**Programmable talking toy robot kit**

**Who and why**
- Children from eight, who want a robot that they build themselves. Parents want a first taste of programming.
- We sell it as an educational toy brand and have it made under contract: 60,000 kits a year.
- A middle-priced gift. Cost matters, but it must look and feel finished.

**What it does**
- Drives and turns on the floor by programs sent from a phone.
- Plays voice messages, listens, and flashes its eyes.
- Has a head and two jointed arms to pose.

**Targets**
- At most 185 mm high, and 200 mm wide with the forearms pointing straight ahead.
- At most 500 g, ready to play.
- At least 0.25 m/s on fresh batteries.
- Drives over the 3 mm edge of a play mat.
- Does not topple in programmed starts, stops and reversals.
- Head turns at least 40° each way; elbows bend through at least 90°; arms reach overhead.
- Arms stay where they are put, with a 10 g paper card in each claw.
- 6 V from household batteries; two hours of mixed play.

**Building and safety**
- A child builds it with a screwdriver: no soldering, no glue. It can be opened again.
- Indoor use, 5 to 35 °C.
- EN 71-1 and EN IEC 62115. The battery door needs a tool, and a battery put in backwards must do no harm.

**Packing**
- All pieces lie in our standard shelf box, 450 × 310 × 70 mm.

**Who makes it**
- A toy contractor with its own toolroom, presses, printing and assembly lines, and the usual suppliers of metalwork, die castings, textiles, electronics, packaging and catalogue parts.

# The design

## What the floor and the child ask of it

I allow 420 g with batteries, a weight of 4.1 N. The hard cases are:

- **The mat edge.** It loads the drive more than level running does.
- **A sudden stop.** The robot is tall for its wheelbase.
- **A card in a claw.** It pulls on joints that have only friction to hold them.
- **The child's hands.** They turn the head past its end, tug the arms and put batteries in backwards.

The 70 mm box means that the robot travels in pieces, so the joints between them are part of the toy.

## Choosing the layout

| Question | Chosen | Alternative | Why it loses |
|---|---|---|---|
| Steering | two driven wheels and a tail roller | one driven axle and a steered one | adds a steering actuator and linkage, and cannot turn on the spot |
| Wheel size | 70 mm | 50 mm | at 90 rpm it makes 0.24 m/s, below target |
| Arms | posed by hand | a motor in each shoulder and elbow | four more gearmotors of 30 g bring 420 g to 540 g |
| Batteries | four AA | four AAA | at about 0.55 A (two motors at 0.15 A, electronics 0.25 A) I expect little over an hour |
| Body | left and right halves | tub and lid | axle bores, shoulder sockets and motor pegs would lie across the draw and need slides |

The two gearmotors stand back to back on one axle line, each 18.8 mm wide. The cells lie crosswise behind the axle, low down, which loads the tail. Cells and motors share a 10° slope, so the gearboxes sit 0.1 mm above the battery box.

## Getting over the mat

A 3 mm edge meets a 70 mm wheel √(35² − 32²) = 14.2 mm ahead of the axle. The front wheels carry about 82% of the weight, so each needs 3.4 N × 14.2 mm / 2 = 24 N·mm. The bought 120:1 gearmotor is rated at 40 N·mm and stalls at 120. Grip must reach 14.2/32 = 0.44, so the wheels wear TPE bands.

The belly's lowest point is about 3.5 mm above the floor, just ahead of the axle, and the chin rises from there. At 90 rpm the speed is π × 0.070 × 1.5 = 0.33 m/s.

In a turn the tail roller skids sideways. With 0.75 N on it and friction of 0.3, it resists with 0.75 × 0.3 × 75.5 = 17 N·mm. The wheels, 103 mm apart, give 1.14 N × 103 = 118 N·mm at rated torque. A hard acetal roller is enough; a swivelling castor is not needed.

Torque runs from the motor's flats through an acetal hub and cross rod to the wheel. At stall the rod's four-armed key presses on the wheel with 120 / (4 × 3.8) = 8 N per arm, over about 0.35 × 5 mm: 5 MPa, which ABS carries, as it yields near 40 MPa. The hub runs in a plain bore of the body wall, 9.3 mm for a 9 mm hub.

## Keeping the tail down

I estimate the mass centre 14 mm behind the axle and 49 mm up. Braking lifts the tail at 9.81 × 14/49 = 2.8 m/s²; I count on 2.6. With a card in each claw, held forward, the centre moves about 7 mm ahead and the limit falls to about 1.2 m/s². The controller therefore ramps every start, stop and reversal at 1 m/s².

## Joints that stay where they are put

**Shoulder.** A 17 mm ball snaps into a socket of the body half. Arm and card pull with about 18 N·mm: 11 g at 45 mm and a 10 g card, gripped by its edge, with its middle at up to 135 mm. A sprung finger moulded in the socket presses with an estimated 4.5 N against a fixed barb, giving 2 × 0.3 × 4.5 × 8.5 = 23 N·mm. The finger stays bent and ABS creeps; if it loses over a fifth of its force, the arm sinks. Forced against the rim, the ball pops out.

**Elbow.** A 5.6 mm pin turns between the forearm halves. An O-ring of 1.5 mm cord in a 1.2 mm gap is squeezed by a fifth and gives the friction. How much is still to be worked out; the card alone asks for 0.1 × 130 = 13 N·mm. Two tabs meet wedges after 110° of travel.

**Claw.** I take the 10 g card as a folded A5 sheet, 0.35 mm thick, held by the short edge of one leaf. The tips of fingers and thumb stand 0.1 mm apart, so the card opens them by 0.25 mm. The thumb is 1.4 mm thick and 9 mm long and presses with about 3 N; friction then holds 2 × 0.3 × 3 = 1.8 N, against a weight of 0.1 N. At the fingers' 2.8 mm it would press with about 16 N, and the card would buckle before it went in. A card held flat has its middle 65 mm ahead of the tips and levers on their 2 mm depth with 0.1 × 65 / 2 = 3.2 N, so it may sag a little.

**Neck.** Two barbed fingers hold the head and rub in its sleeve. A lug stops it at 45° each way.

## Power that forgives mistakes

Nickel-plated plates slide into grooves of the battery box. The groove lips stand 0.55 mm beyond the contact buttons, so the flat end of a reversed cell never touches one. The electronics, specified but not in the model yet, are to block reverse current as well. Springs give 5 to 7 N over the range of cell lengths.

The lid has one captive screw in a steel nut. A slide switch cuts the battery, a resettable fuse follows it, and a motor that takes over 0.55 A for half a second is cut off.

The board lies on the tail slope. Battery, motors and small loads have different plugs, and the battery's fits no other socket. All wires are 26 AWG. The head's leads hang in free loops so that the neck can turn, and a tie inside each slot takes a pull.

## Pieces, materials and processes

At 60,000 a year a steel mould for each plastic piece is justified. Main walls are 1.5 to 1.8 mm with about 1° of draft, and ribs are about 1.1 mm.

| Pieces | Material | Process | What it asks of the shape |
|---|---|---|---|
| Body halves, shield, head shells, battery box and lid | ABS | injection moulding | windows over the barbs of body, shield and battery box, so that mould blades form them |
| Collar, arms, forearms, wheels, headband, earpieces | ABS | injection moulding | even walls, hollowed where they would be thick |
| Visor | PC, smoked | injection moulding | polished faces |
| Tyre bands | TPE | injection moulding | moulded undersize and stretched on |
| Hubs, cross rods, tail roller | acetal | injection moulding | slides on ABS, springs well |
| Cell contacts | steel DC01, nickel-plated | stamping | one 0.4 mm strip |
| Cell springs | spring steel, nickel-plated | coiling | soldered to the plates |
| Speaker gasket | foam | die cutting | flat ring |
| Board | FR4 | etched and soldered | parts on one side |

Gearmotors, cells, switch, speaker, microphone, lights, plugs, sockets, screws, nut, clip, O-rings and ties are bought.

## Who builds what, and in what order

The factory does all soldering, stakes the nut into the battery box, clips the captive screw into the lid and sticks the gasket on the speaker. It also pushes the eye lights into the visor, and ties and trims the leads of the head and of the two motors. Then:

1. Build the head, wheels and arms as separate groups, and push a hub on each motor.
2. Lay battery box, motors, speaker, tail roller, collar and board in the left half. Its long pegs hold both motors while the right half closes.
3. Drive four screws from the right and clip on the shield.
4. Push on wheels, arms and head; add the headband and the earpieces, which hoop the head shells together.
5. Connect six plugs, load the cells and screw the lid shut.

To open the body, free the shield's hooks through the slots in its face with the blunt key that the kit still lacks. Then pinch the right rod's split end with it and pull the wheel off; two of the four screws are behind it.

## Check against the brief

| Target | Verdict |
|---|---|
| 185 mm high | met: 165 mm at the antenna, about 170 mm with the arms raised |
| 200 mm wide | met: about 175 mm over the forearms |
| 500 g | met: 420 g estimated |
| 0.25 m/s, fresh cells | met: 0.33 m/s at the motor's rated speed |
| 3 mm mat edge | clearance and torque met; grip to be tested |
| No toppling | met by calculation in ramped moves without cards: 1 against 2.6 m/s²; with cards, 1 against 1.2 is not shown, as 1 mm of error in the mass centre uses up the margin: find the centre from weighed pieces, and lower the ramp if it lies too far forward |
| Head 40°, elbows 90°, arms overhead | met: 45° each way, 110°, 305° of shoulder swing |
| Arms hold a card | 23 against 18 N·mm at the shoulder by estimate when new, not shown after creep: work out the finger's lasting force, and thicken it or back it with a steel spring if that falls short; the hold of shoulder and elbow is to be tested; grip on the card: 1.8 N against 0.1 N, met by estimate; the thumb's grip, the card's sag and the thumb's strength in a child's hands are to be tested |
| 6 V | met: four cells in series |
| Two hours | about 2.7 h if a cell gives 1.5 Ah at 0.55 A; to be tested |
| Child's build | no solder or glue: met; building with a screwdriver alone: met, as the factory ties and trims the leads, which would otherwise take scissors; opening it again: missed, as that needs tweezers and a thin blade, which can cut a child. The kit must carry a blunt key that frees the hooks and pinches the rod's end, at the cost of one more small piece. Its shape has to be worked out: it must press both hooks of a pair inward by 0.4 mm at once, through slots 1.5 mm wide, and close the rod's end from 7 mm to less than the wheel's 6.2 mm bore; to be tested with children |
| Battery door, reversed cell | met: the lid's screw needs a driver, and the lips keep a reversed cell 0.55 mm off the button |
| Phone programs, voice, listening, eyes | speaker, microphone and lights are there; the board's radio and voice circuits are specified but not drawn; to be tested with the software |
| Indoor use, 5 to 35 °C | to be tested |
| EN 71-1, EN IEC 62115 | to be tested |
| Shelf box | the deepest piece, the right body half, lies about 61 mm deep; packing plan to be tested |
| Middle price | not costed; pieces, moulds and assembly are to be priced before release |

Of four weak spots I accept only the bearings; the others stay open. There are no encoders, so moves are timed and drift as the cells run down; the buyer has yet to say how much drift is allowed. The tail carries only about 18% of the weight, so a sudden block can pitch the robot onto its chin; weight must move aft to prevent it. Bearings are plain and unsealed, which suits indoor floors only. The head's wires hang where a child can pull them; they need a guard that still lets the neck turn.

The model that follows still has no key, and that holds up its release.

design.py (build123d, millimetres) builds the pieces and their assembly, and ends with product, the parts list, where each made piece names the folder of its shop programs. Its other words: bodies: what moves as one, the first standing still; joins: how the copies of a body hold; joints: a tree, each at 0 in the pose drawn; holds_by: the pair that keeps a setting, or hand, or load; stops: copies that meet at the end of a range; rolls: how it runs on the floor; springs: their two ends; cables: drawn only; order: each copy with the way it comes from, and how far; show: about six seconds of the product at work; along: threaded on before the wire is fixed; in_place: wound, tied or threaded where it sits; yearly: how many are made in a year; spec: the ratings, loads, sizes and flows of such a product; turn: leaves its place by turning; drives: what moves each axis; tools: tool points with their payload. Part 1 of 3:

FILE: design.py
"""A programmable talking toy robot kit. It looks toward -x; its left is -y."""

import math
from functools import cache

from build123d import *


# An outline is a list of corners (u, v), rounded corners (u, v, radius) and points (u, v, FAIR) on a fair curve.
FAIR = "fair"
WALL = 1.8
THIN_WALL = 1.5
RIB = 1.1
DRAFT = 1.0
RIB_DRAFT = 0.6
PRESS, LED_PRESS, PLAY = 0.08, 0.03, 0.15  # on the diameter: a push fit, one in a brittle sleeve, a slip fit

# Drive wheels
WHEEL_D = 70
AXLE_Z = WHEEL_D / 2
WHEEL_Y = 43.5  # inner edge
TYRE_T, TYRE_W, TYRE_EDGE = 1.8, 15.6, 0.5
TYRE_STRETCH = 0.8  # the band is moulded this much under the rim's radius and drawn with its tread as fitted
RIM_R, RIM_H = WHEEL_D / 2 - TYRE_T, 16
WHEEL_FACE = [(32.4, 17.8), (27, 20.1, FAIR), (21.5, 21.7), (10.8, 18.5)]  # radius, height
VANES, VANE_H = 16, 0.6
VANE = [(12, 14, 1.5), (21.5, 0, 2.2), (27, 9.5, 2.2), (32, 17, 2.2)]  # radius, degrees of sweep, groove between two vanes
WHEEL_CUP_Z = 16  # floor of the centre cup
CROSS_W, CROSS_T, CROSS_L = 4.8, 1.8, 14.2  # a construction kit's cross rod
PRONG_L, PRONG_SLOT, PRONG_NECK, PRONG_BARB, PRONG_CATCH, HUB_LEDGE = 10.4, 1.8, 3.6, 0.58, 11.8, 1.2  # its inner end snaps through a ledge in the hub
KEY_W, KEY_T, KEY_L = 8, 2, 5.5
PIN_D, PIN_BARB, PIN_SLOT = 6, 0.5, 1.6
HUB_D, HUB_Y, HUB_L, HUB_FLANGE_D, HUB_FLANGE_Z = 9, 19.6, 23.4, 13, 15.3

# Body halves, as (x, z)
BELLY_Z, BELLY_TILT = 5.4, 10  # the underside rises toward the tail
SIDE_Y, LEDGE_Y, HULL_Y = 40, 33.5, 30
KEEL = [(x, BELLY_Z + x * math.tan(math.radians(BELLY_TILT))) for x in (-8.7, 70.5)]  # the chin rises from its front end, so that the tyres meet a mat first
TAIL = [(*KEEL[0], 4), KEEL[1], (73.5, 20.4, 3), (77, 19.4), (82.3, 23.5, 4), (80.8, 28.2, 1.5)]
HULL = [*TAIL, (53, 61.3), (36, 68, FAIR), (18, 72, FAIR), (0, 74, FAIR), (-33, 74, 3), (-41, 46, 40), (-43.7, 27, 10), (-40, 14, 6)]
HULL_SIDE = [(56.5, 56.7), (37, 62.5, FAIR), (21, 68.6, FAIR), (0, 71.6, FAIR), (-31, 65, 3), (-40.3, 46, 40), (-43.4, 27, 10), (-39.8, 14.3, 6)]
TAIL_FACET = [(66.5, SIDE_Y, 19), (47, SIDE_Y, 53), (80.5, 29, 28.5)]
LEDGE = [(52, 58), (52.5, 63.3, 1), (37, 68.4, FAIR), (18, 72.8, FAIR), (4, 74.8, FAIR), (-28, 75, 2), (-28, 62)]
REAR_FENDER = [(20.5, 70.3), (25.5, 65.6), (36, 60.6, FAIR), (45, 55.2, FAIR), (54.6, 48.8, 1), (56.8, 51.2, 1), (46, 57, FAIR), (37, 62.2, FAIR)]
REAR_FENDER_ROOT = [(19, 70.8), (25.3, 65.3), (36, 60.3, FAIR), (45, 54.9, FAIR), (54.8, 48.3, 1), (57.6, 53.5, 1), (47, 61.2, FAIR), (37, 65.5, FAIR)]
FRONT_FENDER = [(13.5, 69.2), (16, 70.2), (0, 73, FAIR), (-20, 68.6, FAIR), (-33, 58.6, FAIR), (-39.8, 46), (-38.4, 45), (-31.6, 57.5, FAIR), (-19.3, 67, FAIR), (0, 71.5, FAIR)]
FENDER_Y = 42.3
SIDE_DENTS = [[(-29.5, 54), (-32.5, 54), (-36, 48.5), (-32, 48.5)], [(-39.5, 22), (-41, 22.5), (-41.5, 27), (-40, 26.5)]]
TORSO_Y, EAVE_Y, EAVE_TAPER = 29.6, 34, 3.4
BACK = [(64, 65), (54.5, 73, FAIR), (46, 80, FAIR), (35, 86.6, FAIR), (24, 91.2, FAIR), (12, 94.3)]
BREAST = [(-10, 96, 12), (-21.5, 88, 25), (-30, 77, 25), (-34.5, 62)]
TORSO_ROOM = [(48, 54), (66, 54), (70, 59.5), *BACK[1:], *BREAST]
BACK_CROWN = 1.3
EAVE_X, OPENING_Y = 55, 25.8  # behind and inside these the back overhangs the board
TORSO_DENTS = [[(-12, 82), (-12, 90), (-17, 87.5), (-25, 78), (-17, 78)], [(-1.3, 76, 1.5), (3.7, 76, 1.5), (3.7, 79.6), (-1.3, 79.6)]]
HUMP, HUMP_Y = [(12, 84), (29, 84), (30, 88), (35.8, 94.3, 0.5), (23, 96, 14), (12, 91.5)], 25.5
HUMP_LIP = [(18, 92), (21.6, 92), (21.4, 97, 0.6), (18, 97)]
GRILLE_STEPS = [(55, 13.5, 0.6), (52.5, 9.5, 1.2)]  # rear end, half width, height
GRILLE_X, SLATS, SLAT_PITCH, SLAT_Y = 35.5, 7, 2.3, 6.5
SHOULDER = (1.7, 34.5, 91)  # centre of the right ball
SHOULDER_BLOCK = [(-3, 84.5), (6, 84.5), (10, 88), (10, 105.6, 0.6), (0, 104.4, FAIR), (-10.3, 100.6), (-10.3, 90)]
SHOULDER_Y, SHOULDER_DRAFT, GUARD_Y, GUARD_T = 36, 2.5, 42, 1.6
BALL_D, SOCKET_D, SOCKET_RIM_Y = 17, 18.4, 38.5
FINGER_W, FINGER_T, FINGER_GAP = 5, 1.3, 1.4
FINGER_SLOT_END, FINGER_HEEL, FINGER_ROOT_T, FINGER_ROOT_Z, WINDOW_CORNER = -7, 1, 3.4, 4.5, 0.6  # the finger thickens toward its root, a pad behind the socket's floor
BALL_BARBS = [(1, 0.15, 0.65, 1.5, 2.3), (-1, 0, 0.3, 0.9, 2.25)]  # on the sprung finger above, and fixed below: way, preload, height, foot, crest
BALL_RIB_PLAY, BALL_RIBS = 0.04, (30, 150, 210, 330)  # four ribs guide the ball, and the finger presses on it
TAIL_WHEEL_X, TAIL_WHEEL_D, TAIL_WHEEL_W, TAIL_WHEEL_BORE = 75.5, 16, 10, 6.35
TAIL_GAP_Y = TAIL_WHEEL_W / 2 + 0.8
BLISTER, BLISTER_Y = [(67, 26), (68, 3.8, 6), (83, 3.8, 6), (83.3, 15, 6), (76, 26)], 21
BODY_SCREWS = [(-24, 24, SIDE_Y, -10), (-12, 60, SIDE_Y, -10), (45.5, 69.8, TORSO_Y, -17), (TAIL_WHEEL_X, TAIL_WHEEL_D / 2, BLISTER_Y, TAIL_GAP_Y + 1)]  # x, z, wall, joint; the last boss is the tail wheel's axle
SCREW_D, SCREW_L, PILOT_D, WELL_D, BOSS_D, WELL_FLOOR = 2.9, 9.5, 2.3, 6.1, 6, 2
WELL_RIM_D, WELL_RIM_H = 7.7, 0.3
LAP_H, LAP_CHIN, LAP_BACK = 1.2, (-38, -11), (34, 61)  # the halves lap at the seam between these x

# Board, in its own plane: u across, v up the slope
BOARD_W, BOARD_L, BOARD_T, BOARD_CORNER, BOARD_SLOPE = 53.2, 43, 1.6, 1, 50
BOARD_FOOT = (78.2, 0, 25.8)
BOARD_TAB = (11, 17, 23.3)  # from, to, inner edge
BOARD_SHELF, BOARD_GUSSETS = 2.2, (23, 33)
BOARD_STOPS, BOARD_STOP_Y = (7, 33), BOARD_W / 2 + 0.2  # two ribs on each shelf locate it sideways
BOARD_GUIDE_Y, BOARD_GUIDE_T = 9.5, 1.6  # a channel round its upper edge
# Ways, pitch, width, height, height with the plug, pins off the middle, pin, hole: JST XH and PH
HEADERS = {"XH-2": (2, 2.5, 5.75, 7, 9.8, 0.525, 0.64, 1), "XH-3": (3, 2.5, 5.75, 7, 9.8, 0.525, 0.64, 0.95), "PH-2": (2, 2, 4.5, 6, 8, 0.55, 0.5, 0.75)}
# Battery, motors and the small loads each have their own kind of plug; the battery's fits no other socket
SOCKETS = {
    "left motor": (8, 4.4, 0, "XH-2"), "right motor": (17, 4.4, 0, "XH-2"), "battery": (21.5, 23, 90, "XH-3"),
    "speaker": (21.5, 32.5, 90, "PH-2"), "eyes": (4, 33, 0, "PH-2"), "microphone": (13, 33, 0, "PH-2"),
}
WIRE_D, WIRE_PITCH = 1.3, 1.5
TIE_W, TIE_T, TIE_LOCK = 2.5, 1, (4.6, 3.8, 4.4)  # cable tie

# Shield: profile (x, z), and outline (y, z) of its front
SHIELD = [(-48.8, 16), (-44, 46, FAIR), (-37.6, 71, FAIR), (-28.7, 84.6, FAIR), (-17.5, 96.3, FAIR), (-7, 102.4)]
SHIELD_EDGE = [(32, 19.5, 4), (31, 72, 6), (42, 83, 1), (42, 110), (21.8, 110), (21.8, 83, 2), (14, 79, 2)]
SHIELD_SEAM_X, SHIELD_CROWN = -11.1, 2
SHIELD_STUDS, SHIELD_STUD_Y, SHIELD_STUD_D = [(-43.4, 27), (-35.7, 65.2)], 25, 2.6  # x, z on the body's wall
HOOKS = [(23.2, -41.15, -16), (69, -32.95, 16)]  # z, x and lean of the wall's inside
HOOK_Y, HOOK_W, HOOK_T, HOOK_BARB = 4, 4, 1.15, 0.4
SPEAKER_AT, SPEAKER_TILT, SPEAKER_D, SPEAKER_RIM, SPEAKER_H, SPEAKER_RIB = (-35.9, 0, 51.7), 13.7, 28, 2.4, 5.5, 8.5
GASKET_D, GASKET_BORE, GASKET_T, GASKET_FITTED = 30, 24, 1.5, 1
SOUND_SLOTS, SOUND_PITCH = 7, 3.4

# Collar and neck
COLLAR_FRONT, COLLAR_REAR, COLLAR_Y, COLLAR_CHAMFER = -15, 19.8, 21.1, 4.2
COLLAR_FOOT, COLLAR_SHOULDER, COLLAR_TOP, TONGUE = 85, 106.5, 110, 2.2
HORN = [(-10, 106.6), (-17, 104.4, FAIR), (-23.3, 100, FAIR), (-28.3, 92.7, FAIR), (-31, 83.4), (-27.6, 82.4), (-21.5, 89.2, FAIR), (-15.3, 93.8), (-15.15, COLLAR_FOOT), (-14, COLLAR_FOOT), (-10, 94.6)]
HORN_Y = (16.6, 20.2)
NECK_X, NECK_D, NECK_H, NECK_BARB, NECK_SWING = -4, 12, 9, 0.7, 45
NECK_PRELOAD, NECK_PLAY, NECK_TOP = 0.15, 0.2, COLLAR_TOP + NECK_H + 0.35  # two sprung fingers press on the head's sleeve
NECK_LUG, NECK_LUG_H = 10, 5.4  # half angle and height of the stop lug

# Head, looking straight ahead
SEAM_Z, HEAD_Y, FACE_X, FACE_BULGE = 134, 33.2, -18, 3
DOME = [(-23, 153.6, 151.4), (-11, 154.5, 151.4), (0, 154.5, 151.1), (12, 153.8, 150.6), (23, 152.8, 149.6), (35, 151, 148)]  # x, crown, edge
NAPE = [(21.8, 162), (22, 150.7), (32.4, 149.3, 6), (33.2, 130), (45, 130), (45, 162)]
SIDE_PLATE = [(-17.6, SEAM_Z), (39.4, SEAM_Z), (44, 138, 8), (48.2, 153), (47, 154.6, 0.8), (34.8, 145.4, 3), (29, 145.6), (14, 148.2), (-15.4, 149), (-17.3, 150.2, 0.6), (-21.6, 148, 1.5), (-19.3, 136)]
FIN_PANEL, FIN_PANEL_DEPTH = [(36.3, 134.8), (38.2, 134.8), (42.2, 138.6, 6), (47, 156), (27.4, 156)], 0.4
SIDE_BEAD = (21.6, 22.6, 146.6)  # from, to, top
HOOD = [(-18, SEAM_Z), (18, SEAM_Z), (14.4, 145, 3), (-14.4, 145, 3)]
HOOD_BACK, HOOD_LIP = 37.5, ((39.4, SEAM_Z), (41.8, 144.5))
HOOD_PAD = [(28, -10.5), (35, -10.5, 2), (35, 10.5, 2), (28, 10.5)]
EXHAUST_Y, EXHAUST_W, EXHAUST_H, EXHAUST_END = 24.2, 14, 4.6, 39.2
JAW = [(SEAM_Z, FACE_X, HOOD_BACK, HEAD_Y), (128.3, -17.8, 34, 33), (122.4, -17.6, 27, 32.7), (121.3, -16, 24.5, 31), (116.5, -14.5, 12, 14)]  # z, front, back, half width
CHEEK = [(-17.6, SEAM_Z), (-21.2, 129.8), (-17.8, 123.2), (-13, 123.2), (-13, SEAM_Z)]
JAW_STRIP = [(21, SEAM_Z), (21, 128.4), (31, 128.8), (37, SEAM_Z)]
EAR_X, EAR_BOSS_D, EAR_FLAT, EAR_Y = 4.3, 21, 8.6, 39
EAR_D, EAR_H, EAR_FOOT, EAR_SEAT, EAR_RECESS_D = 35, 4.9, 33.8, 3.7, 22.6
EAR_BAND, EAR_STEP = 4.4, 0.3  # the face of the boss stands highest beside the seam
EAR_BARB, EAR_BARB_W = 0.45, 2.6  # on the flats of the boss
ANTENNA = [(0, 14), (12.2, 30.6, 1.5), (15.8, 30.6, 1.5), (18.4, 26.8, 1.5), (12, 9)]  # from the ear's centre
BOOM = [(-14, -2.5), (-28, -8.5, 1.5), (-29.6, -14.2, 1.5), (-11, -10.5)]
BAND_X, BAND_T, BAND_END_Z, BAND_TAPER = (-1.5, 11.5), 1.2, 147, 0.15
VISOR_Y, VISOR_Z, VISOR_T, VISOR_LAP, VISOR_INSET = 28.8, (126, 148), 1.6, 2, WALL + 0.45
EYE_X, EYE_Y, EYE_Z, LED_D, LED_FLANGE = -9, 14, 138, 5, 1
MIC_AT, MIC_D, MIC_H, MIC_POST_D = (7.5, -9, 118.6), 6, 2.7, 2.6
HEAD_PEGS, HEAD_PEG_D = [(-6, 25), (-6, -25), (14, 25), (14, -25)], 3

# Arms: the upper arm from its ball's centre as (outward, up), the forearm from the elbow
KNUCKLE, KNUCKLE_D, ARM_NECK_D = (20.8, 6.7), 7.4, 5.6
BALL_POCKETS = [(-1.7, 1.7, -4.8, -1, -5), (-1.7, 1.7, 1, 5.2, -4.6), (3.1, 6, -3.8, -1, -3), (3.1, 6, 1, 3.6, -3), (3.1, 6, 3, 9, 1)]  # x, x, y, y, floor
ARM_POCKETS = [(17.6, 20.6, 7.9), (27, 29.4, -3.6)]  # y, y, ceiling
ARM_END, ARM_W, ELBOW_Y = (28.6, -6.5), 6.6, 39.3
ELBOW_D, ELBOW_END, ELBOW_FLANGE_D, ELBOW_FLANGE, ELBOW_TAB, ELBOW_TAB_W = 5.6, 3.4, 7.4, (-3.4, -0.8), 5, 2.8
RING_BORE, RING_CORD, RING_SEAT_D, RING_SEAT_END = 5.5, 1.5, 8, 1.5  # an O-ring, squeezed by a fifth, is the elbow's friction
BALL_TILT, BALL_LEAN, BALL_SWING = 36, 22, (-40, 265)  # fore and aft, up and down, round: until the arm meets the body or the wheel
ELBOW_STOPS = (-35, 75)  # forearm below and above square
FOREARM = [(7, 5.6, 7.2, 1.8), (-6, 8.3, 9.2, 2.8), (-20, 11.1, 11.2, 1.9), (-34, 13.2, 12.8, 0.9), (-43, 13.4, 12.9, 0.9), (-51, 13.1, 12.6, 0.9)]  # x, half width, half height, facet beside the seam
CUFF_X, CLAW_TOP, CLAW_L, CLAW_HOOK = -34, 10, 9, 9.95  # the tips nearly meet at the seam
FINGERS, THUMB = [(4.2, 5, 2.8), (-4.2, 5, 2.8)], [(0, 8, 1.4)]  # middle, width, thickness; the thumb springs open for a card
FOREARM_STUDS = [(-10.5, 11, 6.4, 8, 10.9), (-10.5, 6.6, 1.8, 10, 11.5), (-41.5, 8.5, 5.6, 12, 14)]  # x, length, width, foot, top
FOREARM_SCREW_X, FOREARM_FLOOR, FOREARM_PEG_X, FOREARM_PEG_D = -14, 1.6, -42, 2.5

# Drive units and cells, along the belly as (s, y, n)
GEARBOX_H, GEARBOX_W, GEARBOX_L, GEARBOX_Y = 22.4, 18.8, 37, 0.1  # TT gearmotor
GEARBOX_HOLES, GEARBOX_HOLE_D = [(20.3, 8.75), (20.3, -8.75)], 3
GEARBOX_PEG_L = 5.7  # how far a peg enters the right gearbox, from either side
OUTPUT_D, OUTPUT_FLATS, OUTPUT_L = 5.4, 3.7, 8.8
BOX_FRONT, BOX_REAR, BOX_Y, BOX_FLANGE = -6.5, 67, 30.8, 2.4
FLANGE_ENDS, BAY_WALL = (BOX_FRONT + 5, BOX_REAR - 8.5), BOX_FRONT + 10.4
BOX_WINDOW_Y, BOX_STOP_PLAY, BOX_STOP_TOP = BOX_Y + 0.25, 0.25, 4.5  # the belly's window, and the ribs beside it that locate the box
BOX_RIM, BOX_FLOOR, BOX_TOP = 1.9, 16.6, 17.85
CELL_D, CELL_L, CELL_PITCH, CELL_N = 14.3, 50.3, 15, 9.25  # IEC LR6, 14.5 x 50.5 at most
CELLS = [BAY_WALL + 8.7 + CELL_PITCH * i for i in range(4)]
LID_T, LID_TONGUE_Y, LID_TONGUE_W, BAY_S, LID_CUP, LID_CUP_FLOOR = 1.5, 24, 5, BOX_FRONT + 5.9, 2, 1.3
LID_SCREW_D, LID_SCREW_L, LID_SCREW_NECK, LID_SCREW_THREAD, LID_SCREW_HEAD = 2.5, 8, 1.9, 3, (5, 2.1)
CLIP_D, CLIP_T = 4.5, 0.5  # DIN 6799 1.9
NUT_AF, NUT_H, NUT_N, NUT_PRESS = 5, 2, 7.9, 0.08  # ISO 4032 M2.5
LUG_W, LUG_H, LUG_LAP, LUG_STAKED_H = 2.6, 2.9, 0.8, 1.3  # two lugs are hot-staked over the nut; heights from its top
SMALL_SCREW_D, SMALL_SCREW_L = 2.2, 6.5
SWITCH_L, SWITCH_W, SWITCH_H, SWITCH_PITCH, SWITCH_PIN, KNOB_W, KNOB_H, SWITCH_TRAVEL = 12.8, 6.7, 6.4, 4.7, 6, 3.9, 5, 2.2  # SS-12D10
SWITCH_Y, SWITCH_N, SWITCH_ARM_W, SWITCH_BARB = -18.3, 4.2, 3, 0.6
STRIP_T, CONTACT_W, CONTACT_LOW, CONTACT_Y = 0.4, 13, 5.5, 29
TAG_W, TAG_L, TAG_HOLE_X, TAG_HOLE_D, LINK_TAG_L, TAG_BARB, TAG_SLOT = 3, 6, 4.4, 1.4, 3, 0.35, 0.6
BUTTON_D, BUTTON_H = 2.3, 0.8  # meets a cell's plus, or centres a spring
GROOVE_W, GROOVE_LAP, GROOVE_LIP = 0.5, 1, 1.25  # the lips stand higher than the button, so that a reversed cell stays dead
SPRING_D, SPRING_WIRE, SPRING_COILS, SPRING_FREE = 5, 0.5, 4.5, 10.5  # 1.5 N/mm: 5 N on the shortest cell, 7 N on the longest
SPRING_L = 2 * (CONTACT_Y - STRIP_T) - BUTTON_H - CELL_L

LEFT, RIGHT = -1, 1
HEAD_TURN, ARM_POSES = -21.4, {LEFT: (7, 8, -17), RIGHT: (7, 38, -12)}


def slope(degrees):
    return math.tan(math.radians(degrees))


def spot(axis, w, u, v):
    """The point (u, v) of a section that lies across an axis at w."""
    return Vector({"x": (w, u, v), "y": (u, w, v), "z": (u, v, w)}[axis])


def box(u0, u1, v0, v1, *radius):
    return [(u0, v0, *radius), (u1, v0, *radius), (u1, v1, *radius), (u0, v1, *radius)]


def both_sides(half):
    """An outline that is symmetric about u = 0."""
    return half + [(-p[0], *p[1:]) for p in reversed(half) if p[0]]


def grown(points, by):
    """An outline moved outward, or inward if by is negative."""
    flat = [Vector(*p[:2]) for p in points]
    way = math.copysign(1, sum(a.cross(b).Z for a, b in zip(flat, flat[1:] + flat[:1])))
    out = []
    for i, p in enumerate(points):
        come, go = (flat[i] - flat[i - 1]).normalized(), (flat[(i + 1) % len(flat)] - flat[i]).normalized()
        normal = Vector(come.Y + go.Y, -come.X - go.X) * way
        moved = flat[i] + (normal.normalized() if FAIR in p else normal / (1 + come.dot(go))) * by
        rest = p[2:] if FAIR in p or len(p) == 2 else (max(p[2] + by * math.copysign(1, come.cross(go).Z * way), 0.3),)
        out.append((moved.X, moved.Y, *rest))
    return out


def outline(axis, w, points):
    """The closed wire of an outline, across an axis at w."""
    at = [spot(axis, w, *p[:2]) for p in points]
    corners, count = {}, len(points)
    for i, p in enumerate(points):
        if len(p) == 2:
            corners[i] = [at[i]]
        elif FAIR not in p:
            back, on = at[i - 1] - at[i], at[(i + 1) % count] - at[i]
            half = math.radians(back.get_angle(on)) / 2
            cut = min(p[2] / math.tan(half), 0.47 * back.length, 0.47 * on.length)
            middle = (back.normalized() + on.normalized()).normalized() * cut * (1 - math.sin(half)) / math.cos(half)
            corners[i] = [at[i] + back.normalized() * cut, at[i] + middle, at[i] + on.normalized() * cut]
    edges, marks = [], list(corners)
    for i, j in zip(marks, marks[1:] + [marks[0] + count]):
        if len(corners[i]) == 3:
            edges.append(Edge.make_three_point_arc(*corners[i]))
        run = [corners[i][-1], *(at[k % count] for k in range(i + 1, j)), corners[j % count][0]]
        edges.append(Edge.make_line(*run) if len(run) == 2 else Edge.make_three_point_arc(*run) if len(run) == 3 else Edge.make_spline(run))
    return Wire(edges)


def lofted(axis, sections, ruled=True):
    """A solid through outlines, each given as (w, points)."""
    return Solid.make_loft([outline(axis, w, points) for w, points in sections], ruled)


def drafted(axis, points, root, tip, draft=DRAFT, true_at=None):
    """A prism that narrows from its root to its tip; the outline holds at the tip, or at true_at."""
    lean = slope(draft) * math.copysign(1, tip - root)
    return lofted(axis, [(w, grown(points, ((tip if true_at is None else true_at) - w) * lean)) for w in (root, tip)])


def post(axis, u, v, d, root, tip, draft=RIB_DRAFT):
    """A round post or core pin, d across at its tip."""
    place = Plane(spot(axis, root, u, v), z_dir=spot(axis, tip - root, 0, 0))
    high = abs(tip - root)
    return Solid.make_cone(d / 2 + high * slope(draft), d / 2, high, place) if draft else Solid.make_cylinder(d / 2, high, place)


def peg(axis, u, v, d, root, tip):
    """A drafted peg with a lead-in, d across at its root."""
    shoulder = tip - math.copysign(0.7, tip - root)
    thin = d - 2 * abs(shoulder - root) * slope(RIB_DRAFT)
    return post(axis, u, v, thin, root, shoulder).fuse(post(axis, u, v, thin - 1.4 * slope(30), shoulder, tip, 30))


def turned(points, start=0, angle=360):
    """An outline of (radius, z) turned about z."""
    return Solid.revolve(Face(outline("y", 0, points)), angle, Axis.Z).rotate(Axis.Z, start)


def pair(shape, about=Plane.XZ):
    return [shape, shape.mirror(about)]


def cut(*shapes):
    add(list(shapes), mode=Mode.SUBTRACT)


def height(curve, x):
    """Where a chain of (x, z) points passes x."""
    a, b = next((a, b) for a, b in zip(curve, curve[1:]) if min(a[0], b[0]) <= x <= max(a[0], b[0]))
    return a[1] + (b[1] - a[1]) * (x - a[0]) / (b[0] - a[0])


UP = (Align.CENTER, Align.CENTER, Align.MIN)
BELLY = Pos(0, 0, BELLY_Z) * Rot(0, -BELLY_TILT, 0)
DRIVE = Pos(0, 0, AXLE_Z) * Rot(0, -BELLY_TILT, 0)
SPEAKER = Pos(SPEAKER_AT) * Rot(0, SPEAKER_TILT, 0)
SLOPE = Pos(BOARD_FOOT) * Rot(0, BOARD_SLOPE, 0)  # x down the slope, z out of the board
BOARD = SLOPE * Rot(0, 0, 90)


# ---------------------------------------------------------------- body halves


def crowned(points, inset, ys):
    """A torso outline lofted from the seam outward; it falls away by draft and crown."""
    return lofted("y", [(y, grown(points, -inset - y * slope(DRAFT) - BACK_CROWN * (y / EAVE_Y) ** 2)) for y in ys], ruled=False)


@cache
def body_form(wall=0.0):
    """The right half's outer form, or with a wall the room inside it."""
    seam = -1 if wall else 0
    side_outline = grown(HULL, -0.2)[: len(TAIL)] + HULL_SIDE
    hull = lofted("y", [(seam, grown(HULL, (HULL_Y - seam) * slope(DRAFT) - wall)), (HULL_Y - wall / 4, grown(HULL, -wall)), (SIDE_Y - wall, grown(side_outline, -wall))])
    a, b, c = map(Vector, TAIL_FACET)
    outward = (b - a).cross(c - a).normalized()
    hull = hull.split(Plane(a - outward * wall, z_dir=outward), Keep.BOTTOM)
    if wall:
        torso = crowned(TORSO_ROOM, wall, (seam, TORSO_Y / 2, TORSO_Y - wall))
        torso -= drafted("y", box(EAVE_X - 1 - wall, 80, 40, 90), EAVE_Y, OPENING_Y)
    else:
        torso = crowned([(48, 56), (61.5, 61.5), *BACK, *BREAST], 0, (seam, EAVE_Y / 2, EAVE_Y))
        notch, rear = EAVE_X - 0.5, BACK[0][0] + 0.6
        torso -= drafted("y", [(notch, 40), (70, 40), (70, height(BACK, notch) - 17), (notch, height(BACK, notch) - 4)], EAVE_Y + 1, OPENING_Y - 0.6)
        torso -= drafted("z", [(notch, TORSO_Y + 0.6), (rear, OPENING_Y - 0.8), (80, OPENING_Y - 0.8), (80, 40), (notch, 40)], 50, 110, 0)
        under_eave = grown([(66, 50), *BACK, (-40, 99), (-40, 50)], -3.1)
        torso -= drafted("z", [(10, EAVE_Y + 0.2), (70, EAVE_Y - EAVE_TAPER * 4 / 3), (70, 40), (10, 40)], 50, 110, 0)
        torso -= drafted("y", under_eave, EAVE_Y + 1, TORSO_Y) + drafted("y", box(-40, 2, 50, 110), EAVE_Y + 1, TORSO_Y)
    shoulder = drafted("y", grown(SHOULDER_BLOCK, -wall), COLLAR_Y - 2, SHOULDER_Y - wall, SHOULDER_DRAFT, SHOULDER_Y)
    hump = drafted("y", grown(HUMP, -wall * 0.9), seam, HUMP_Y - wall)
    blister = drafted("y", grown(BLISTER, -wall * 0.9), seam, BLISTER_Y - wall)
    return hull.fuse(torso, shoulder, hump, blister)


def grille():
    """Two stepped frames and their slats, in relief on the back."""
    patch = [(GRILLE_X - 6, 80), (52, 66), *BACK[:-1], (22, 91.8)]
    frames = [
        crowned(patch, -high, (0, 8, 16)) & drafted("z", box(GRILLE_X - 5, end, -half, half, 3), 60, 100, 0)
        for end, half, high in GRILLE_STEPS
    ]
    xs = [GRILLE_X + SLAT_PITCH * i for i in range(SLATS)]
    slats = [Pos(x + 0.7, 0, height(BACK, x) + 0.9) * Rot(0, 35, 0) * drafted("y", [(-1, -0.6), (1, -0.6), (0.7, 1.1), (-1, 0.4)], 0, SLAT_Y) for x in xs]
    return frames + slats


def collar_plan(play=0.0):
    c = COLLAR_CHAMFER
    return grown([(COLLAR_FRONT, -COLLAR_Y), (COLLAR_REAR - c, -COLLAR_Y), (COLLAR_REAR, c - COLLAR_Y), (COLLAR_REAR, COLLAR_Y - c), (COLLAR_REAR - c, COLLAR_Y), (COLLAR_FRONT, COLLAR_Y)], play)


def body_windows():
    """Openings that run in from the seam: collar, board, cells, speaker, tail wheel, motor leads and the shield's hooks."""
    _, _, _, rear, corner, front = collar_plan(0.15)
    notch = drafted("z", [(front[0] - 0.4, -1), (rear[0] + 0.3, -1), rear, corner, front], COLLAR_FOOT - 0.1, COLLAR_TOP + 2, 0)
    tab_from, tab_to, tab_y = BOARD_TAB
    board_plan = [(0.9, -1), (0.45, OPENING_Y), (-tab_from + 0.2, OPENING_Y), (-tab_from, tab_y), (-tab_to, tab_y), (-tab_to - 0.2, OPENING_Y), (-BOARD_L - 2, OPENING_Y), (-BOARD_L - 2.5, -1)]
    return [
        notch,
        SLOPE * drafted("z", board_plan, BOARD_T / 2, 6, 0),
        BELLY * drafted("y", box(BOX_FRONT - 0.15, BOX_REAR + 0.15, -2, 3), -1, BOX_WINDOW_Y, RIB_DRAFT),
        SPEAKER * post("x", 0, 0, GASKET_BORE - 0.4, -6, 0, 0),
        drafted("y", box(TAIL_WHEEL_X - 9.5, TAIL_WHEEL_X + 10, 0, TAIL_WHEEL_D - 1), -1, TAIL_GAP_Y),
        drafted("y", box(76, 85, 19.8, 23.2), -1, 3.5),
        *(drafted("y", box(x - 4, x + 1.2, z - HOOK_W / 2 - 0.2, z + HOOK_W / 2 + 0.2), -1, HOOK_Y + 0.05) for z, x, _ in HOOKS),
    ]


def finger_slots(outside_only=False):
    """About the ball's centre: the channel that frees the socket's sprung finger."""
    r, w, g, t = BALL_D / 2, FINGER_W / 2, FINGER_GAP, BALL_D / 2 + FINGER_T
    outside = [(w + g, r - 1), (w + g, t + g), (-w - g, t + g), (-w - g, r - 1)]
    inside = [] if outside_only else [(-w, r - 1), (-w, t), (w, t), (w, r - 1)]
    return drafted("y", outside + inside, SOCKET_RIM_Y - SHOULDER[1] + 1, FINGER_SLOT_END, RIB_DRAFT, 0)


def barb_windows(to_crest=False):
    """About the ball's centre: the two windows in the socket's floor, under its barbs."""
    r, w = BALL_D / 2, FINGER_W / 2 + WINDOW_CORNER
    return [drafted("y", box(-w, w, way * (r - 2.5), way * (r - 0.02 - preload), WINDOW_CORNER), -r - FINGER_ROOT_T - 1, crest if to_crest else foot, RIB_DRAFT, foot) for way, preload, _, foot, crest in BALL_BARBS]


def seam_laps(outer, inner, y0, y1, longer=0.0):
    """Strips of the wall's section under the chin and down the back, between two depths below its face."""
    runs = [(grown(HULL, HULL_Y * slope(DRAFT)), LAP_CHIN, (0, 20)), (TORSO_ROOM, LAP_BACK, (62, 95))]
    return [
        (drafted("y", grown(wall, -outer), y0, y1, 0) - drafted("y", grown(wall, -inner), y0, y1, 0)) & drafted("y", box(x0 - longer, x1 + longer, *heights), -3, 3, 0)
        for wall, (x0, x1), heights in runs
    ]


def seam_rebates():
    """In the left half."""
    return seam_laps(WALL / 2, WALL + 0.5, 1, -LAP_H - 0.2, 0.3)


def board_guide():
    """A channel that keeps the board upright in one half, with a flared mouth to catch it in the other."""
    top, t = -BOARD_L - 0.3, BOARD_GUIDE_T
    under, over = -0.05, BOARD_T + 0.1
    channel = [(top - t, under - t), (top + 2.5, under - t), (top + 2.5, under), (top, under), (top, over), (top + 1.3, over), (top + 1.3, over + t), (top - t, over + t)]
    mouth = lofted("y", [(BOARD_GUIDE_Y + y, box(top - flare, top + 4, under - flare, over + flare)) for y, flare in ((-0.1, 0.85), (1.8, 0.05))])
    return SLOPE * (drafted("y", channel, SIDE_Y - WALL / 2, BOARD_GUIDE_Y, RIB_DRAFT, BOARD_W / 2) - mouth) & body_form(WALL / 2)


@cache
def body_shell():
    """What both halves share, drawn as the right one."""
    inner, r = SIDE_Y - WALL / 2, BALL_D / 2
    socket, rim = Pos(SHOULDER), SOCKET_RIM_Y - SHOULDER[1]
    with BuildPart() as shell:
        add(body_form())
        add(drafted("y", LEDGE, HULL_Y - 1.5, LEDGE_Y))
        add(lofted("y", [(HULL_Y + 2, REAR_FENDER_ROOT), (FENDER_Y, REAR_FENDER)]))
        add(drafted("y", FRONT_FENDER, HULL_Y + 1, FENDER_Y))
        add(drafted("y", HUMP_LIP, 0, COLLAR_Y - COLLAR_CHAMFER))
        for relief in grille():
            add(relief)
        # Shoulder guard
        under = [(x * 1.05, z - GUARD_T, *rest) for x, z, *rest in (SHOULDER_BLOCK[3][:2], *SHOULDER_BLOCK[4:6])]
        add(drafted("y", SHOULDER_BLOCK, SHOULDER_Y, GUARD_Y, SHOULDER_DRAFT, SHOULDER_Y) - drafted("y", [*under, (-12, 80), (12, 80)], GUARD_Y + 1, SHOULDER_Y - 1))
        add(socket * post("y", 0, 0, SOCKET_D + 2.9, COLLAR_Y + 1 - SHOULDER[1], rim))
        cut(body_form(WALL))
        cut(*(drafted("y", dent, SIDE_Y + 1, SIDE_Y - 0.7) for dent in SIDE_DENTS), *(drafted("y", dent, TORSO_Y + 1, TORSO_Y - 0.7) for dent in TORSO_DENTS))

        # Ball socket: a well with four ribs, a fixed barb below and a sprung one above, both cupped to the ball
        add(socket * post("y", 0, 0, SOCKET_D + 2.5, 1, -r - THIN_WALL))
        add(socket * (post("y", 0, 0, SOCKET_D + 2.5, -r - THIN_WALL, -r - FINGER_ROOT_T, 0) & above(FINGER_ROOT_Z)))
        cut(socket * post("y", 0, 0, SOCKET_D - 0.3, rim + 1, -r))
        for way, preload, high, foot, crest in BALL_BARBS:
            pad = r - 0.02 - preload
            bar = [(-r - 1, pad), (crest, pad), (rim, r + 0.2), (rim, r + 1), (-r - 1, r + 1)]
            barb = Rot(-90, 0, 0) * turned([(r + 0.9, foot + 0.05), (pad + 0.01, foot + 0.05), (r - high, crest), (r + 0.1, rim - 0.1), (r + 0.9, rim - 0.1)], 240, 60)
            cupped = barb & drafted("y", box(-FINGER_W / 2, FINGER_W / 2, 0, r + 1), 0, rim, 0)
            add([socket * Rot(0, 90 - 90 * way, 0) * shape for shape in (drafted("x", bar, -FINGER_W / 2, FINGER_W / 2, 0), cupped)])
        rib = [(r + 1.2, -r - 1), (r + 1.2, 2.4), (r + 0.6, 2.4), (r + BALL_RIB_PLAY, 0.6), (r + BALL_RIB_PLAY - 0.1, -r - 1)]
        add([socket * Rot(0, turn, 0) * drafted("z", rib, -RIB / 2, RIB / 2, 0) for turn in BALL_RIBS])
        cut(socket * finger_slots(), *(socket * window for window in barb_windows()))
        back = r + FINGER_T
        heel = [(-r - FINGER_ROOT_T, back - 0.5), (-r - FINGER_ROOT_T, back + FINGER_HEEL - 0.1), (FINGER_SLOT_END, back + FINGER_HEEL), (1, back), (1, back - 0.5)]
        add(socket * drafted("x", heel, -FINGER_W / 2, FINGER_W / 2, 0))

        # Shelves for the collar's tongues
        shelf, web = COLLAR_FOOT - 0.1, TONGUE + 0.3
        for edge, way, roof in ((COLLAR_FRONT, -1, 90), (COLLAR_REAR, 1, 95.2)):
            run = [(-2, shelf - RIB), (web + RIB, shelf - RIB), (web + RIB, roof), (web, roof), (web, shelf), (-2, shelf)]
            add(drafted("y", [(edge + way * u, z) for u, z in run], TORSO_Y - 1, 0, RIB_DRAFT, 8) & body_form(WALL / 2))

        # Wheel bearing, gearmotor seat and the ribs that hold the battery box down
        thrust = HUB_Y + HUB_FLANGE_Z + THIN_WALL + 0.4
        add([post("y", 0, AXLE_Z, HUB_D + 3.2, inner, y) for y in (thrust, WHEEL_Y - 0.8)])
        cut(post("y", 0, AXLE_Z, HUB_D + 0.3, HULL_Y + 5, WHEEL_Y), post("y", 0, AXLE_Z, HUB_D + 0.3, thrust - 0.1, thrust + 0.8, 35))
        seat = GEARBOX_Y + GEARBOX_W
        for s, n in GEARBOX_HOLES:
            add(DRIVE * post("y", s, n, 3.6, inner, seat))
        add(DRIVE * drafted("y", box(s - RIB / 2, s + RIB / 2, n, -n), inner, seat + 0.3, RIB_DRAFT))
        add(DRIVE * drafted("y", box(-9.6, -9.6 + RIB, -5, 8), inner, seat, RIB_DRAFT))
        front, rear = FLANGE_ENDS
        add([BELLY * drafted("y", box(s - RIB / 2, s + RIB / 2, 1, 9), inner, BOX_Y + 0.2, RIB_DRAFT) for s in (front + 2.5, rear - 2.5)])
        over = BOX_RIM + THIN_WALL + 0.2
        slot = [(BOX_Y - 1, BOX_RIM - 0.1), (BOX_Y + BOX_FLANGE + 0.2, BOX_RIM - 0.1), (BOX_Y + BOX_FLANGE + 0.2, over), (BOX_Y + 1, over), (BOX_Y - 1, over + 2)]
        cut(BELLY * drafted("x", slot, front - 0.5, rear + 0.5, 0))
        # A rib at each end of the box's flange stops it fore and aft; the flange's round corners lead it in
        add([BELLY * drafted("y", box(s, s + RIB, 1, BOX_STOP_TOP), inner, BOX_WINDOW_Y, RIB_DRAFT) for s in (front - BOX_STOP_PLAY - RIB, rear + BOX_STOP_PLAY)])

        # The speaker's gasket lies on a flat seat, and two ramped ribs press the rim against it
        add(SPEAKER * drafted("y", box(-3.5, -GASKET_FITTED, -GASKET_D / 2 - 0.2, GASKET_D / 2 + 0.2), inner, 0, RIB_DRAFT, GASKET_D / 3) & body_form(WALL / 2))
        for n in (SPEAKER_RIB, -SPEAKER_RIB):
            reach, clear = (math.sqrt((d / 2 + 0.2) ** 2 - (SPEAKER_RIB - RIB / 2) ** 2) for d in (SPEAKER_D, GASKET_D))
            back = SPEAKER_RIM
            step = [(-2, inner), (-2, clear), (0.3, clear), (0.4, reach), (back, reach), (back + 0.02, 9.4), (back + 1.3, 6.5), (back + 2.4, 6.5), (back + 2.8, inner)]
            add(SPEAKER * (drafted("z", step, n - 2, n + 2, 0) & drafted("y", box(-5, 9, n - RIB / 2, n + RIB / 2), inner + 1, 6, RIB_DRAFT)) & body_form(WALL / 2))

        # Bed of the board: a shelf, braced under the plugs, with stops at its side and its foot
        edge = BOARD_W / 2 - BOARD_SHELF
        add(SLOPE * drafted("y", box(-BOARD_L + 4, 0.5, -0.1 - RIB, -0.1), inner, edge, RIB_DRAFT, BOARD_W / 2 + 1) & body_form(WALL / 2))
        for v in BOARD_GUSSETS:
            gusset = drafted("x", [(edge + 0.2, -0.6), (inner, -0.6), (inner, -9), (edge + 0.2, -2)], -v - 2, -v + 2, 0)
            add(SLOPE * (gusset & drafted("y", box(-v - RIB / 2, -v + RIB / 2, -12, 2), inner + 1, edge, RIB_DRAFT)) & body_form(WALL / 2))
        add([SLOPE * drafted("y", box(-v - RIB / 2, -v + RIB / 2, -RIB / 2, BOARD_T + 1), inner, BOARD_STOP_Y, RIB_DRAFT) & body_form(WALL / 2) for v in BOARD_STOPS])
        add(SLOPE * drafted("y", [(-1.5, -0.1), (0.15, -0.1), (0.15, 2.5), (3.5, 2.5), (3.5, -0.1 - RIB), (-1.5, -0.1 - RIB)], inner, 4.5, RIB_DRAFT, BOARD_W / 2) & body_form(WALL / 2))

        # A block beside the tail wheel carries the last screw
        x, z, half = TAIL_WHEEL_X, TAIL_WHEEL_D / 2, WELL_D / 2 + 1.5
        block = [(x - half, z - 2.6), (x - 2.5, z - 3.9), (x + 2.5, z - 3.9), (x + half, z - 2.6), (x + half, z + half, half), (x - half, z + half, half)]
        add(drafted("y", block, BLISTER_Y - 1, TAIL_GAP_Y, RIB_DRAFT))

        cut(*body_windows())
        cut(SLOPE * drafted("y", box(-BOARD_L - 0.25, 0.2, -0.05, BOARD_T + 0.3), -1, BOARD_STOP_Y, RIB_DRAFT))
        add(board_guide())

        # Ridges between the shield's studs take a sideways knock off its hooks
        add([drafted("y", box(x - 1.5, x + 0.5, z - RIB / 2, z + RIB / 2), 0, SHIELD_STUD_Y - SHIELD_STUD_D / 2 - PLAY, RIB_DRAFT) for x, z in SHIELD_STUDS])
    return shell.part


def screw_well(x, z, wall_y, joint):
    return post("y", x, z, WELL_D, wall_y + 1, joint + WELL_FLOOR, 0.5)


def gearbox_pegs(side, tip):
    return [DRIVE * peg("y", s, n, GEARBOX_HOLE_D + PRESS, side * (GEARBOX_Y + GEARBOX_W), tip) for s, n in GEARBOX_HOLES]


def make_right_body():
    with BuildPart() as half:
        add(body_shell())
        add(gearbox_pegs(RIGHT, GEARBOX_Y + GEARBOX_W - GEARBOX_PEG_L))
        add(seam_laps(WALL / 2 + 0.05, WALL - 0.05, 0.3, -LAP_H))
        for x, z, wall_y, joint in BODY_SCREWS:
            if wall_y != BLISTER_Y:
                add(post("y", x, z, WELL_D + 2.4, wall_y - WALL / 2, joint - 1, 0.5))
            if wall_y == TORSO_Y:
                add(post("y", x, z, WELL_RIM_D, wall_y - 0.5, wall_y + WELL_RIM_H, 20))
            cut(screw_well(x, z, wall_y, joint), post("y", x, z, BOSS_D + 0.2, joint - 2, joint, 8), post("y", x, z, SCREW_D + 0.3, joint - 1, joint + 3, 0))
    return half.part


def boss_relief(x, z, wall_y, joint):
    return post("y", x, z, BOSS_D - 2.4, -wall_y - 1, joint - SCREW_L - 0.5)


def make_left_body():
    with BuildPart() as half:
        add(body_shell().mirror(Plane.XZ))
        # These pegs run on through the left gearbox, and hold the right one in place while the body is closed
        add(gearbox_pegs(LEFT, GEARBOX_Y + GEARBOX_PEG_L))
        cut(*seam_rebates())
        for x, z, wall_y, joint in BODY_SCREWS:
            add(post("y", x, z, BOSS_D, WALL / 2 - wall_y, joint))
            cut(post("y", x, z, PILOT_D - 0.1, joint + 1, joint - SCREW_L + 0.8), post("y", x, z, PILOT_D, joint + 0.1, joint - 0.5, 35))
            if wall_y != TORSO_Y:
                cut(boss_relief(x, z, wall_y, joint))
    return half.part


# ---------------------------------------------------------------- shield and collar


@cache
def shield_form(inset):
    closed = [*SHIELD, (10, 104), (10, -5), (-52, -5)]
    return lofted("y", [(y, grown(closed, SHIELD_CROWN * (1 - (y / 34) ** 2) - inset)) for y in (-60, 0, 60)], ruled=False)


def hook_blade(z, catch, lean, profile, extra=0.0):
    """A profile of (x from the catch, y), sheared to lie along the body's wall."""
    half = HOOK_W / 2 + extra
    return lofted("z", [(z + dz, [(catch + dz * slope(lean) + x, y) for x, y in profile]) for dz in (-half, half)])


def hook_windows():
    """Slots in the shield's face, over the barbs."""
    return [slot for hook in HOOKS for slot in pair(hook_blade(*hook, [(-20, HOOK_Y - 0.3), (0, HOOK_Y), (0, HOOK_Y + 1.3), (-20, HOOK_Y + 1.6)], 0.2))]


def make_speaker_gasket():
    # A foam ring, drawn at its free thickness
    with BuildPart() as gasket:
        with BuildSketch():
            Circle(GASKET_D / 2)
            Circle(GASKET_BORE / 2, mode=Mode.SUBTRACT)
        extrude(amount=GASKET_T)
    return gasket.part


def make_shield():
    with BuildPart() as shield:
        add(shield_form(0))
        cut(shield_form(WALL))
        add(drafted("x", both_sides(SHIELD_EDGE), SHIELD_SEAM_X, -55, DRAFT, -30), mode=Mode.INTERSECT)
        # Sound slots, studs that bear on the body, and four sprung hooks
        for i in range(SOUND_SLOTS):
            dz = (i - (SOUND_SLOTS - 1) / 2) * SOUND_PITCH
            half, z = math.sqrt((SPEAKER_D / 2 - 1) ** 2 - dz**2), SPEAKER_AT[2] + 1.5 + dz
            cut(drafted("x", box(-half, half, z - 0.75, z + 0.75, 0.7), -55, -35, 0))
        for x, z in SHIELD_STUDS:
            add(pair((post("x", SHIELD_STUD_Y, z, SHIELD_STUD_D, -55, x + 3) & shield_form(WALL / 2)) - body_form()))
        inside, barb = HOOK_Y - HOOK_T, HOOK_Y + HOOK_BARB
        profile = [(-12, inside - 0.35), (2.2, inside), (2.2, HOOK_Y - 0.1), (0.5, barb), (0, barb), (0, HOOK_Y - 0.01), (-12, HOOK_Y - 0.19)]
        for hook in HOOKS:
            add(pair(hook_blade(*hook, profile) & shield_form(WALL / 2)))
        cut(*hook_windows())
    return shield.part


def collar_form(wall=0.0):
    foot = COLLAR_FOOT - bool(wall)
    return lofted("z", [(foot, collar_plan(-wall)), (COLLAR_SHOULDER - wall / 2, collar_plan(-wall - 0.5)), (COLLAR_TOP - wall, collar_plan(-wall - 2.2))])


def neck_windows(inward=0.0):
    """Under the barbs of the neck's two fingers, whose faces lean out toward their tips."""
    r = NECK_D / 2 - inward
    blade = [(r - 0.2, COLLAR_TOP - 3), (NECK_D / 2 + 1.4, COLLAR_TOP - 3), (NECK_D / 2 + 1.3, NECK_TOP), (r + NECK_PRELOAD + 0.02, NECK_TOP), (r + NECK_PRELOAD, NECK_TOP - 2.5)]
    return [Pos(NECK_X, 0, 0) * turned(blade, turn - 20, 40) for turn in (90, 270)]


def neck_bore():
    return post("z", NECK_X, 0, NECK_D - 3.6, COLLAR_TOP - 3, NECK_TOP + 3)

def make_collar():
    r, top = NECK_D / 2, NECK_TOP
    neck = Pos(NECK_X, 0, 0)
    with BuildPart() as collar:
        add(collar_form())
        add(drafted("z", box(COLLAR_FRONT - TONGUE, COLLAR_REAR + TONGUE, -8, 8, 1), COLLAR_FOOT, COLLAR_FOOT + THIN_WALL))
        for edge, way in ((COLLAR_FRONT, -1), (COLLAR_REAR, 1)):
            add(pair(drafted("z", box(edge - way, edge + way * (TONGUE - 0.2), 5, 5 + RIB), COLLAR_FOOT + 1, 96, RIB_DRAFT) & body_form(WALL)))
        horn = drafted("y", HORN, HORN_Y[0] - 1, HORN_Y[1] + 1, 0) & drafted("z", box(-40, 0, *HORN_Y), 80, COLLAR_TOP, DRAFT, 90)
        add(pair(horn))
        cut(collar_form(WALL))
        # Neck post: two sprung, barbed fingers and a stop lug
        pin = r - NECK_PLAY / 2
        add(neck * turned([(0, COLLAR_TOP - 1), (pin + 0.09, COLLAR_TOP - 1), (pin, top), (r - 0.6, top + 2.6), (0, top + 2.6)]))
        add([neck * turned([(r - 1, COLLAR_TOP), (r + NECK_BARB, COLLAR_TOP), (r + NECK_BARB, top + 0.5), (r - 0.5, top + 2.6), (r - 1, top + 2.6)], turn - 19, 38) for turn in (90, 270)])
        cut(neck_bore(), *neck_windows())
        cut(*(neck * Rot(0, 0, turn) * drafted("z", box(-r - 1, r + 1, -0.6, 0.6), top + 3, COLLAR_TOP + 0.5, RIB_DRAFT) for turn in (58, 122)))
        add(neck * turned([(r + 2, COLLAR_TOP - 1), (r + 5.2, COLLAR_TOP - 1), (r + 5.1, COLLAR_TOP + NECK_LUG_H), (r + 2.1, COLLAR_TOP + NECK_LUG_H)], -NECK_LUG, 2 * NECK_LUG))
    return collar.part


# ---------------------------------------------------------------- head


def head_plan(front, back, half, corner=1.5):
    return [(front, -half), (back, -half, corner), (back, half, corner), (front, half), (front - FACE_BULGE * half / HEAD_Y, 0, FAIR)]


def dome_section(crown, edge, wall=0.0):
    y = HEAD_Y - 1.5
    return grown([(-y, SEAM_Z - 4), (y, SEAM_Z - 4), (y - 0.4, edge - 0.6, 2.5), (0, crown, FAIR), (0.4 - y, edge - 0.6, 2.5)], -wall)


def arch(half, high):
    return [(-half, SEAM_Z - 3), (half, SEAM_Z - 3), (half - 0.1, SEAM_Z), (half * 0.74, SEAM_Z + high * 0.68, FAIR), (0, SEAM_Z + high, FAIR), (-half * 0.74, SEAM_Z + high * 0.68, FAIR), (0.1 - half, SEAM_Z)]


def above(z):
    return Solid.make_box(200, 200, 60, Plane((-100, -100, z)))


def ear_boss(wall=0.0):
    """The upper half of the right boss that the earpiece snaps over."""
    r, end = EAR_BOSS_D / 2 - wall, EAR_Y - 0.05
    side = [(r, HEAD_Y - 5), (r, EAR_Y + 1)] if wall else [(r + 1.3, HEAD_Y - 5), (r + 1.3, EAR_FOOT - 0.05), (r, EAR_FOOT - 0.05), (r, EAR_Y - 0.6), (r - 0.4, EAR_Y)]
    barrel = Pos(EAR_X, 0, SEAM_Z) * Rot(-90, 0, 0) * turned([(0, HEAD_Y - 5), *side, (0, side[-1][1])])
    boss = barrel & drafted("z", box(EAR_X - EAR_FLAT + wall, EAR_X + EAR_FLAT - wall, 0, end - wall), SEAM_Z - bool(wall), SEAM_Z + 12, DRAFT, SEAM_Z)
    if not wall:
        boss -= drafted("z", box(EAR_X - EAR_D, EAR_X + EAR_D, end - EAR_STEP - 0.1, end + 2), SEAM_Z + 12, SEAM_Z + EAR_BAND)
    catch = EAR_FOOT + EAR_SEAT + 0.1
    barb = [(EAR_FLAT - 1, catch), (EAR_FLAT + EAR_BARB, catch), (EAR_FLAT - 0.1, end - 0.1), (EAR_FLAT - 1, end - 0.1)]
    return boss if wall else boss.fuse(*(drafted("z", [(EAR_X + way * x, y) for x, y in barb], SEAM_Z, SEAM_Z + EAR_BARB_W / 2, 0) for way in (1, -1)))


def exhaust(wall=0.0):
    """The upper half of the right pipe."""
    pipe = Pos(0, EXHAUST_Y, 0) * drafted("x", arch(EXHAUST_W / 2 - wall, EXHAUST_H - wall), 28, EXHAUST_END + 2 * wall, 0)
    return pipe & (above(SEAM_Z - 1) if wall else drafted("z", box(20, EXHAUST_END, 0, 40), SEAM_Z, SEAM_Z + 8, 3, SEAM_Z))


def exhaust_mouth():
    return exhaust(1.2) & drafted("z", box(HOOD_BACK - 0.4, 50, 0, 40), SEAM_Z - 2, SEAM_Z + 8, 2, SEAM_Z)


def exhaust_room():
    return exhaust(1.2) & drafted("z", box(20, HOOD_BACK - WALL, 0, 40), SEAM_Z - 2, SEAM_Z + 8, 2, SEAM_Z)


def hood_mouth():
    return drafted("x", grown([(-18, SEAM_Z - 3), (18, SEAM_Z - 3), (18, SEAM_Z), *HOOD[2:], (-18, SEAM_Z)], -1.6), 30, 50, 0) & drafted("z", box(HOOD_BACK, 55, -30, 30), SEAM_Z - 2, 150, 2, SEAM_Z)


@cache
def crown_form(wall=0.0):
    """The upper shell's outer form, or with a wall the room inside it."""
    seam = SEAM_Z - bool(wall)
    dome = lofted("x", [(x, dome_section(crown, edge, wall)) for x, crown, edge in DOME], ruled=False)
    dome &= drafted("z", grown(head_plan(FACE_X, 50, HEAD_Y), -wall), seam, 160, DRAFT, SEAM_Z)
    dome -= lofted("y", [(y, grown(NAPE, wall + (3.5 if wall else 0.9) * (y / 34) ** 2)) for y in (-34, 0, 34)], ruled=False)
    (foot_x, foot_z), (lip_x, lip_z) = HOOD_LIP
    if wall:
        side = [(26, seam), (HOOD_BACK - wall + 0.1, seam), (HOOD_BACK - wall - 0.3, 147), (26, 147)]
    else:
        side = [(26, seam), (foot_x, foot_z), (lip_x, lip_z - 1.9), (lip_x, lip_z, 0.5), (30, 146), (26, 146)]
    hood = drafted("y", side, -20, 20, 0) & drafted("x", grown([(-19, SEAM_Z - 3), (19, SEAM_Z - 3), *HOOD[2:]], -wall), 24, 45, 0)
    return dome.fuse(hood)


def visor_window():
    return drafted("x", box(VISOR_LAP - VISOR_Y, VISOR_Y - VISOR_LAP, VISOR_Z[0] + VISOR_LAP, VISOR_Z[1] - VISOR_LAP, 6), -26, -14, 0)


def visor_ribs(root):
    back = FACE_X + WALL + VISOR_T + 0.05
    return pair(drafted("z", box(back, back + RIB + 0.3, VISOR_Y - 2.5, HEAD_Y - 1.6), root, SEAM_Z, RIB_DRAFT, root))


def visor_seats(root, edge):
    return pair(drafted("z", box(FACE_X - 3, FACE_X + 4, 20, 20 + RIB), root, edge, RIB_DRAFT))


def make_upper_head():
    with BuildPart() as shell:
        add(crown_form())
        add(drafted("z", HOOD_PAD, 143.8, 146.2, 8))
        # Side plates that run out into the cheeks and fins
        plate = drafted("y", SIDE_PLATE, HEAD_Y - 4, HEAD_Y + 1, 0) & drafted("z", box(-30, 60, HEAD_Y - 2.2, HEAD_Y), SEAM_Z, 156, DRAFT, SEAM_Z)
        plate -= drafted("y", FIN_PANEL, HEAD_Y - 2, HEAD_Y + 1, 0) & drafted("z", box(20, 60, HEAD_Y - FIN_PANEL_DEPTH, HEAD_Y + 2), 157, SEAM_Z)
        plate += drafted("z", box(*SIDE_BEAD[:2], HEAD_Y - 1.5, HEAD_Y + 0.3), SEAM_Z, SIDE_BEAD[2], DRAFT, SEAM_Z)
        add(pair(plate) + pair(exhaust()) + pair(ear_boss()))
        cut(crown_form(WALL))
        cut(*pair(ear_boss(THIN_WALL)), hood_mouth(), *pair(exhaust_mouth()))
        cut(*pair(exhaust_room()))
        # Face opening, visor ribs, the post that keeps the microphone in its pocket, and peg sockets
        cut(visor_window())
        x, y, z = MIC_AT
        add(post("z", x, y - MIC_D / 2, MIC_POST_D, 153, z + MIC_H + PLAY))
        add([rib & crown_form(WALL / 3) for rib in visor_ribs(152) + visor_seats(155, VISOR_Z[1] + 0.3)])
        for x, y in HEAD_PEGS:
            add(post("z", x, y, HEAD_PEG_D + 2.2, 156, 143) & crown_form(WALL / 2))
            cut(post("z", x, y, HEAD_PEG_D - PRESS - 0.11, 142, 148.4), post("z", x, y, HEAD_PEG_D - 0.2, 142.9, 143.5, 40))
    return shell.part


@cache
def jaw_form(wall=0.0):
    """The lower shell's outer form, or with a wall the room inside it."""
    rise = [1, wall * 0.3, wall * 0.6, wall * 0.9, wall] if wall else [0] * len(JAW)
    inset = [wall, wall, wall, wall * 0.6, wall * 0.3]
    return lofted("z", [(z + up, grown(head_plan(front, back, half), -by)) for (z, front, back, half), up, by in zip(JAW, rise, inset)])


def lead_slot():
    return drafted("z", box(HOOD_BACK - 7, HOOD_BACK + 2, -4.5, 4.5), SEAM_Z + 1, SEAM_Z - 2.2, 3)
